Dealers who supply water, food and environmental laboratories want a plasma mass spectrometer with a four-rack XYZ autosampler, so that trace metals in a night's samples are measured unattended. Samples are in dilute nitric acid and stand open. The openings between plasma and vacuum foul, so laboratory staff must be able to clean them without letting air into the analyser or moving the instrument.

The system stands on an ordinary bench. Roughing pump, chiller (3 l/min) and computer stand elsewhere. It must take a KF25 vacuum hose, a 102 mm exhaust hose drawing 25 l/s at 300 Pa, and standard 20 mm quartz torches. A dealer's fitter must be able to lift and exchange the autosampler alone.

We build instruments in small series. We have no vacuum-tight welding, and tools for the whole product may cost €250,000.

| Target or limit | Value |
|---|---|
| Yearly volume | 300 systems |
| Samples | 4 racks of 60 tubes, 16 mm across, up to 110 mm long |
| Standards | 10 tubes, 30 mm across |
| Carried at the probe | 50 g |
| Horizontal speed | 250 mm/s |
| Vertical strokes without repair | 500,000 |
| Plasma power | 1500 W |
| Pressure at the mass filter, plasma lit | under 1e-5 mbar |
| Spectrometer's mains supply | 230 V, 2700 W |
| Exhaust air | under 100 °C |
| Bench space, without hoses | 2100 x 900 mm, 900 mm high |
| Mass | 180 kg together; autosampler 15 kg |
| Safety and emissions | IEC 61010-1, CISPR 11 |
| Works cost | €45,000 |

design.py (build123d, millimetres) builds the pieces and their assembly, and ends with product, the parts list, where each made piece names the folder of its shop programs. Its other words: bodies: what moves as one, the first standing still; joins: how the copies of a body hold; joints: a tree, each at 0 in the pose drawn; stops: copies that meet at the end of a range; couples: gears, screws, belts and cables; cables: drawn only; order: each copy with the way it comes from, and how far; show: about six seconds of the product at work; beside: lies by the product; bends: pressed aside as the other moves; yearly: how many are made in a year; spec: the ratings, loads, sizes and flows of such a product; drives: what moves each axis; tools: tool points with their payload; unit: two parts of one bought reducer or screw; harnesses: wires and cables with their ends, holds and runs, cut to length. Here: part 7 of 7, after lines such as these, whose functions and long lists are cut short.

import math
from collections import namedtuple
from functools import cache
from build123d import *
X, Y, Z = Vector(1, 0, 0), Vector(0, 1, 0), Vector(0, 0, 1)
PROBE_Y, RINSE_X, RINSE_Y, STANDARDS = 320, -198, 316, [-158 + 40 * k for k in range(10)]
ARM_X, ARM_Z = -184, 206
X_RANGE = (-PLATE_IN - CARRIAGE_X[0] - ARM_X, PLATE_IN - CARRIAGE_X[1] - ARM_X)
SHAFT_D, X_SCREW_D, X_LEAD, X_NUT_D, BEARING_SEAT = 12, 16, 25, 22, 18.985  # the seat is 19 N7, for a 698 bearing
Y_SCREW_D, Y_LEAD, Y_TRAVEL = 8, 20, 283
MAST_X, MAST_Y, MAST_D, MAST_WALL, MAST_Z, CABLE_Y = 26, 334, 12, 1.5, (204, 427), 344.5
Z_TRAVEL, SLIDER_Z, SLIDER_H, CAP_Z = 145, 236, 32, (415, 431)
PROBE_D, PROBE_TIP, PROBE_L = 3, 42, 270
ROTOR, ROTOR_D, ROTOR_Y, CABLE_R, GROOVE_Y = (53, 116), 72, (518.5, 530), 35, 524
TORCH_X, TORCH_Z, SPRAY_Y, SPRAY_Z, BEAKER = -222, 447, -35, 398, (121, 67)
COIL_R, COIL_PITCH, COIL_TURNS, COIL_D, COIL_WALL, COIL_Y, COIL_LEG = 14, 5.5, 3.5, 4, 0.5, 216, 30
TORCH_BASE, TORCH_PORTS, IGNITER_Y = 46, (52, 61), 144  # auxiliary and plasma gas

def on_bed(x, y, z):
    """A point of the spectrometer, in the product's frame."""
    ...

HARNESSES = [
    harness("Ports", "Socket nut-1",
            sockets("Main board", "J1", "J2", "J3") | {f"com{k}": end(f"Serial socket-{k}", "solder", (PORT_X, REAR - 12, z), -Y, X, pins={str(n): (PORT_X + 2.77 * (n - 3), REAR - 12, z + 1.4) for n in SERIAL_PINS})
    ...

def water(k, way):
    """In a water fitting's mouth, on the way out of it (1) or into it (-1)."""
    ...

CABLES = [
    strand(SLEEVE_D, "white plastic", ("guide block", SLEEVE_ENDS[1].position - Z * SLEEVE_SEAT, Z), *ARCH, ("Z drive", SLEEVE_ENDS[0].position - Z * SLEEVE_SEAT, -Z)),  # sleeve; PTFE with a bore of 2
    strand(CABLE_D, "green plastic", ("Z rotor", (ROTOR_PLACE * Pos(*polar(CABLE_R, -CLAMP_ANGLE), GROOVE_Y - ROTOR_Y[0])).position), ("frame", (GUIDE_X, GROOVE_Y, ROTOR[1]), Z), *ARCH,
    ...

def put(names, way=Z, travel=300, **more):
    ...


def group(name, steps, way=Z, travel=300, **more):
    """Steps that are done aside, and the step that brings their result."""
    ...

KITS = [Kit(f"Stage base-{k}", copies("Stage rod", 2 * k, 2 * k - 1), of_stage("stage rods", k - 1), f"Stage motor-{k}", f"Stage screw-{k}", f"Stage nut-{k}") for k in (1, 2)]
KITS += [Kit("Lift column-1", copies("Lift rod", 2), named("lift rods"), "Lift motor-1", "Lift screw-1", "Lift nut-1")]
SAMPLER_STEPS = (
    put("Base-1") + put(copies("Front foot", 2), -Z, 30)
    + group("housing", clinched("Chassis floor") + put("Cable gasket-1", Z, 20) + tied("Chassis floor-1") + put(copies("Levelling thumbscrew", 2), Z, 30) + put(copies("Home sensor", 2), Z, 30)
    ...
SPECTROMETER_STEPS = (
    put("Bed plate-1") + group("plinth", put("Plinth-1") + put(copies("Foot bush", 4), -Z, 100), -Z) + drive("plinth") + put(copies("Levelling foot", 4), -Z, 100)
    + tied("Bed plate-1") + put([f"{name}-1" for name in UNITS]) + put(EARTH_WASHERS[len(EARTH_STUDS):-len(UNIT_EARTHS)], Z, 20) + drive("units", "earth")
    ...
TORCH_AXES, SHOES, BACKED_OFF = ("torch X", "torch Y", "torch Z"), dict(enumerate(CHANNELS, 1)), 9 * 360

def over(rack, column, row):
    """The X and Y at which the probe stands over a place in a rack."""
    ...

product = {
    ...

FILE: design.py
    "couples": [
        {"follows": "X screw", "drive": "X", "ratio": -360 / X_LEAD, "between": ["X screw-1", "X nut-1"], "unit": True},
        {"follows": "X motor", "drive": "X screw", "between": ["Motor pulley-1", "Screw pulley-1"], "belt": "Belt-1"},
        {"follows": "Y screw", "drive": "Y", "ratio": -360 / Y_LEAD, "between": ["Y screw-1", "Y nut-1"], "unit": True},
        {"follows": "Z rotor", "drive": "Z", "ratio": -math.degrees(1 / CABLE_R), "cable": True},
        *[{"follows": f"{axis} screw", "drive": axis, "ratio": -180, "between": [kit.screw, kit.nut], "unit": True} for kit, axis in zip(KITS, TORCH_AXES)],
    ],
    "drives": [
        {"joint": "X", "by": ["X motor-1", "X motor shaft-1"], "rated": 40, "peak": 100, "speed": 250},
        {"joint": "Y", "by": ["Y motor-1", "Y motor shaft-1"], "rated": 18, "peak": 45, "speed": 250},
        {"joint": "Z", "by": ["Z motor-1", "Z motor shaft-1"], "rated": 6, "peak": 12, "speed": 127},
        {"joint": "rinse pump", "by": ["Rinse pump-1", "Rinse pump rotor-1"], "rated": 0.3, "peak": 0.8, "speed": 720},
        {"joint": "sample pump", "by": ["Pump motor-1", "Pump motor shaft-1"], "rated": 0.27, "peak": 0.5, "speed": 600},
        *[{"joint": axis, "by": [kit.motor, kit.screw], "rated": 120, "peak": 200, "speed": 5} for kit, axis in zip(KITS, TORCH_AXES)],
    ],
    "tools": [{"on": "Probe-1", "at": (ARM_X + MAST_X, PROBE_Y, PROBE_TIP), "payload_kg": 0.05}],
    "bends": [["Brush strip-1", "Arm-1"], ["Brush strip-1", "Probe guide-1"], ["Brush strip-1", "Y screw-1"], ["Energy chain-1", "Chain end-1"],  # the bristles part and the chain rolls on
              ["Exhaust skirt-1", "Box lid-1"], ["Contact ring-1", "Torch box-1"], ["Contact ring-1", "Box lid-1"]],
    "cables": CABLES,
    "harnesses": HARNESSES,
    "order": SPECTROMETER_STEPS + group("autosampler", SAMPLER_STEPS) + put("Beaker-1") + put("Standard tube-1", Z, 100),
    "show": [
        {"move": {"Z": Z_TRAVEL}, "seconds": 1.2},
        {"move": {**over(2, 2, 1), **dict.fromkeys(TORCH_AXES, 2)}, "seconds": 1},
        {"move": {"Z": 8, "sample pump": 360}, "seconds": 1.1},
        {"move": {"Z": Z_TRAVEL, "sample pump": 720}, "seconds": 1.1},
        {"move": {"X": X_RANGE[0] + 1, "Y": RINSE_Y - 6.5 - PROBE_Y, **dict.fromkeys(TORCH_AXES, 0)}, "seconds": 1.1},
        {"move": {"Z": 30, "rinse pump": 540}, "seconds": 1},
    ],
    "beside": ["Beaker-1"],
    "spec": {"grams": 161700, "volts": 230, "watts": 2700,  # an estimate: spectrometer 150 kg, autosampler 11.7 kg
             "hot": {"Exhaust pan-1": 80},  # the plasma's 1500 W in 25 l of air a second
             "flows": [*[{"of": "water", "bar": 4, "bore": d, "in": water(a, -1)[1], "out": water(b, 1)[1]} for a, b, d in ((1, 0, 3.5), (4, 5, 2.5), (2, 3, 3.5))],  # interface, load coil, cold plate
                       *[{"of": "argon", "bar": 0.1, "bore": 0.8, "in": on_bed(TORCH_X, y, TORCH_Z - 46), "out": on_bed(TORCH_X, COIL_Y + 15, TORCH_Z)} for y in TORCH_PORTS],
                       {"of": "argon", "bar": 0.1, "bore": 1.8, "in": on_bed(TORCH_X, SPRAY_Y, SPRAY_Z), "out": on_bed(TORCH_X, COIL_Y - 10, TORCH_Z)}]},  # with the sample's mist
}
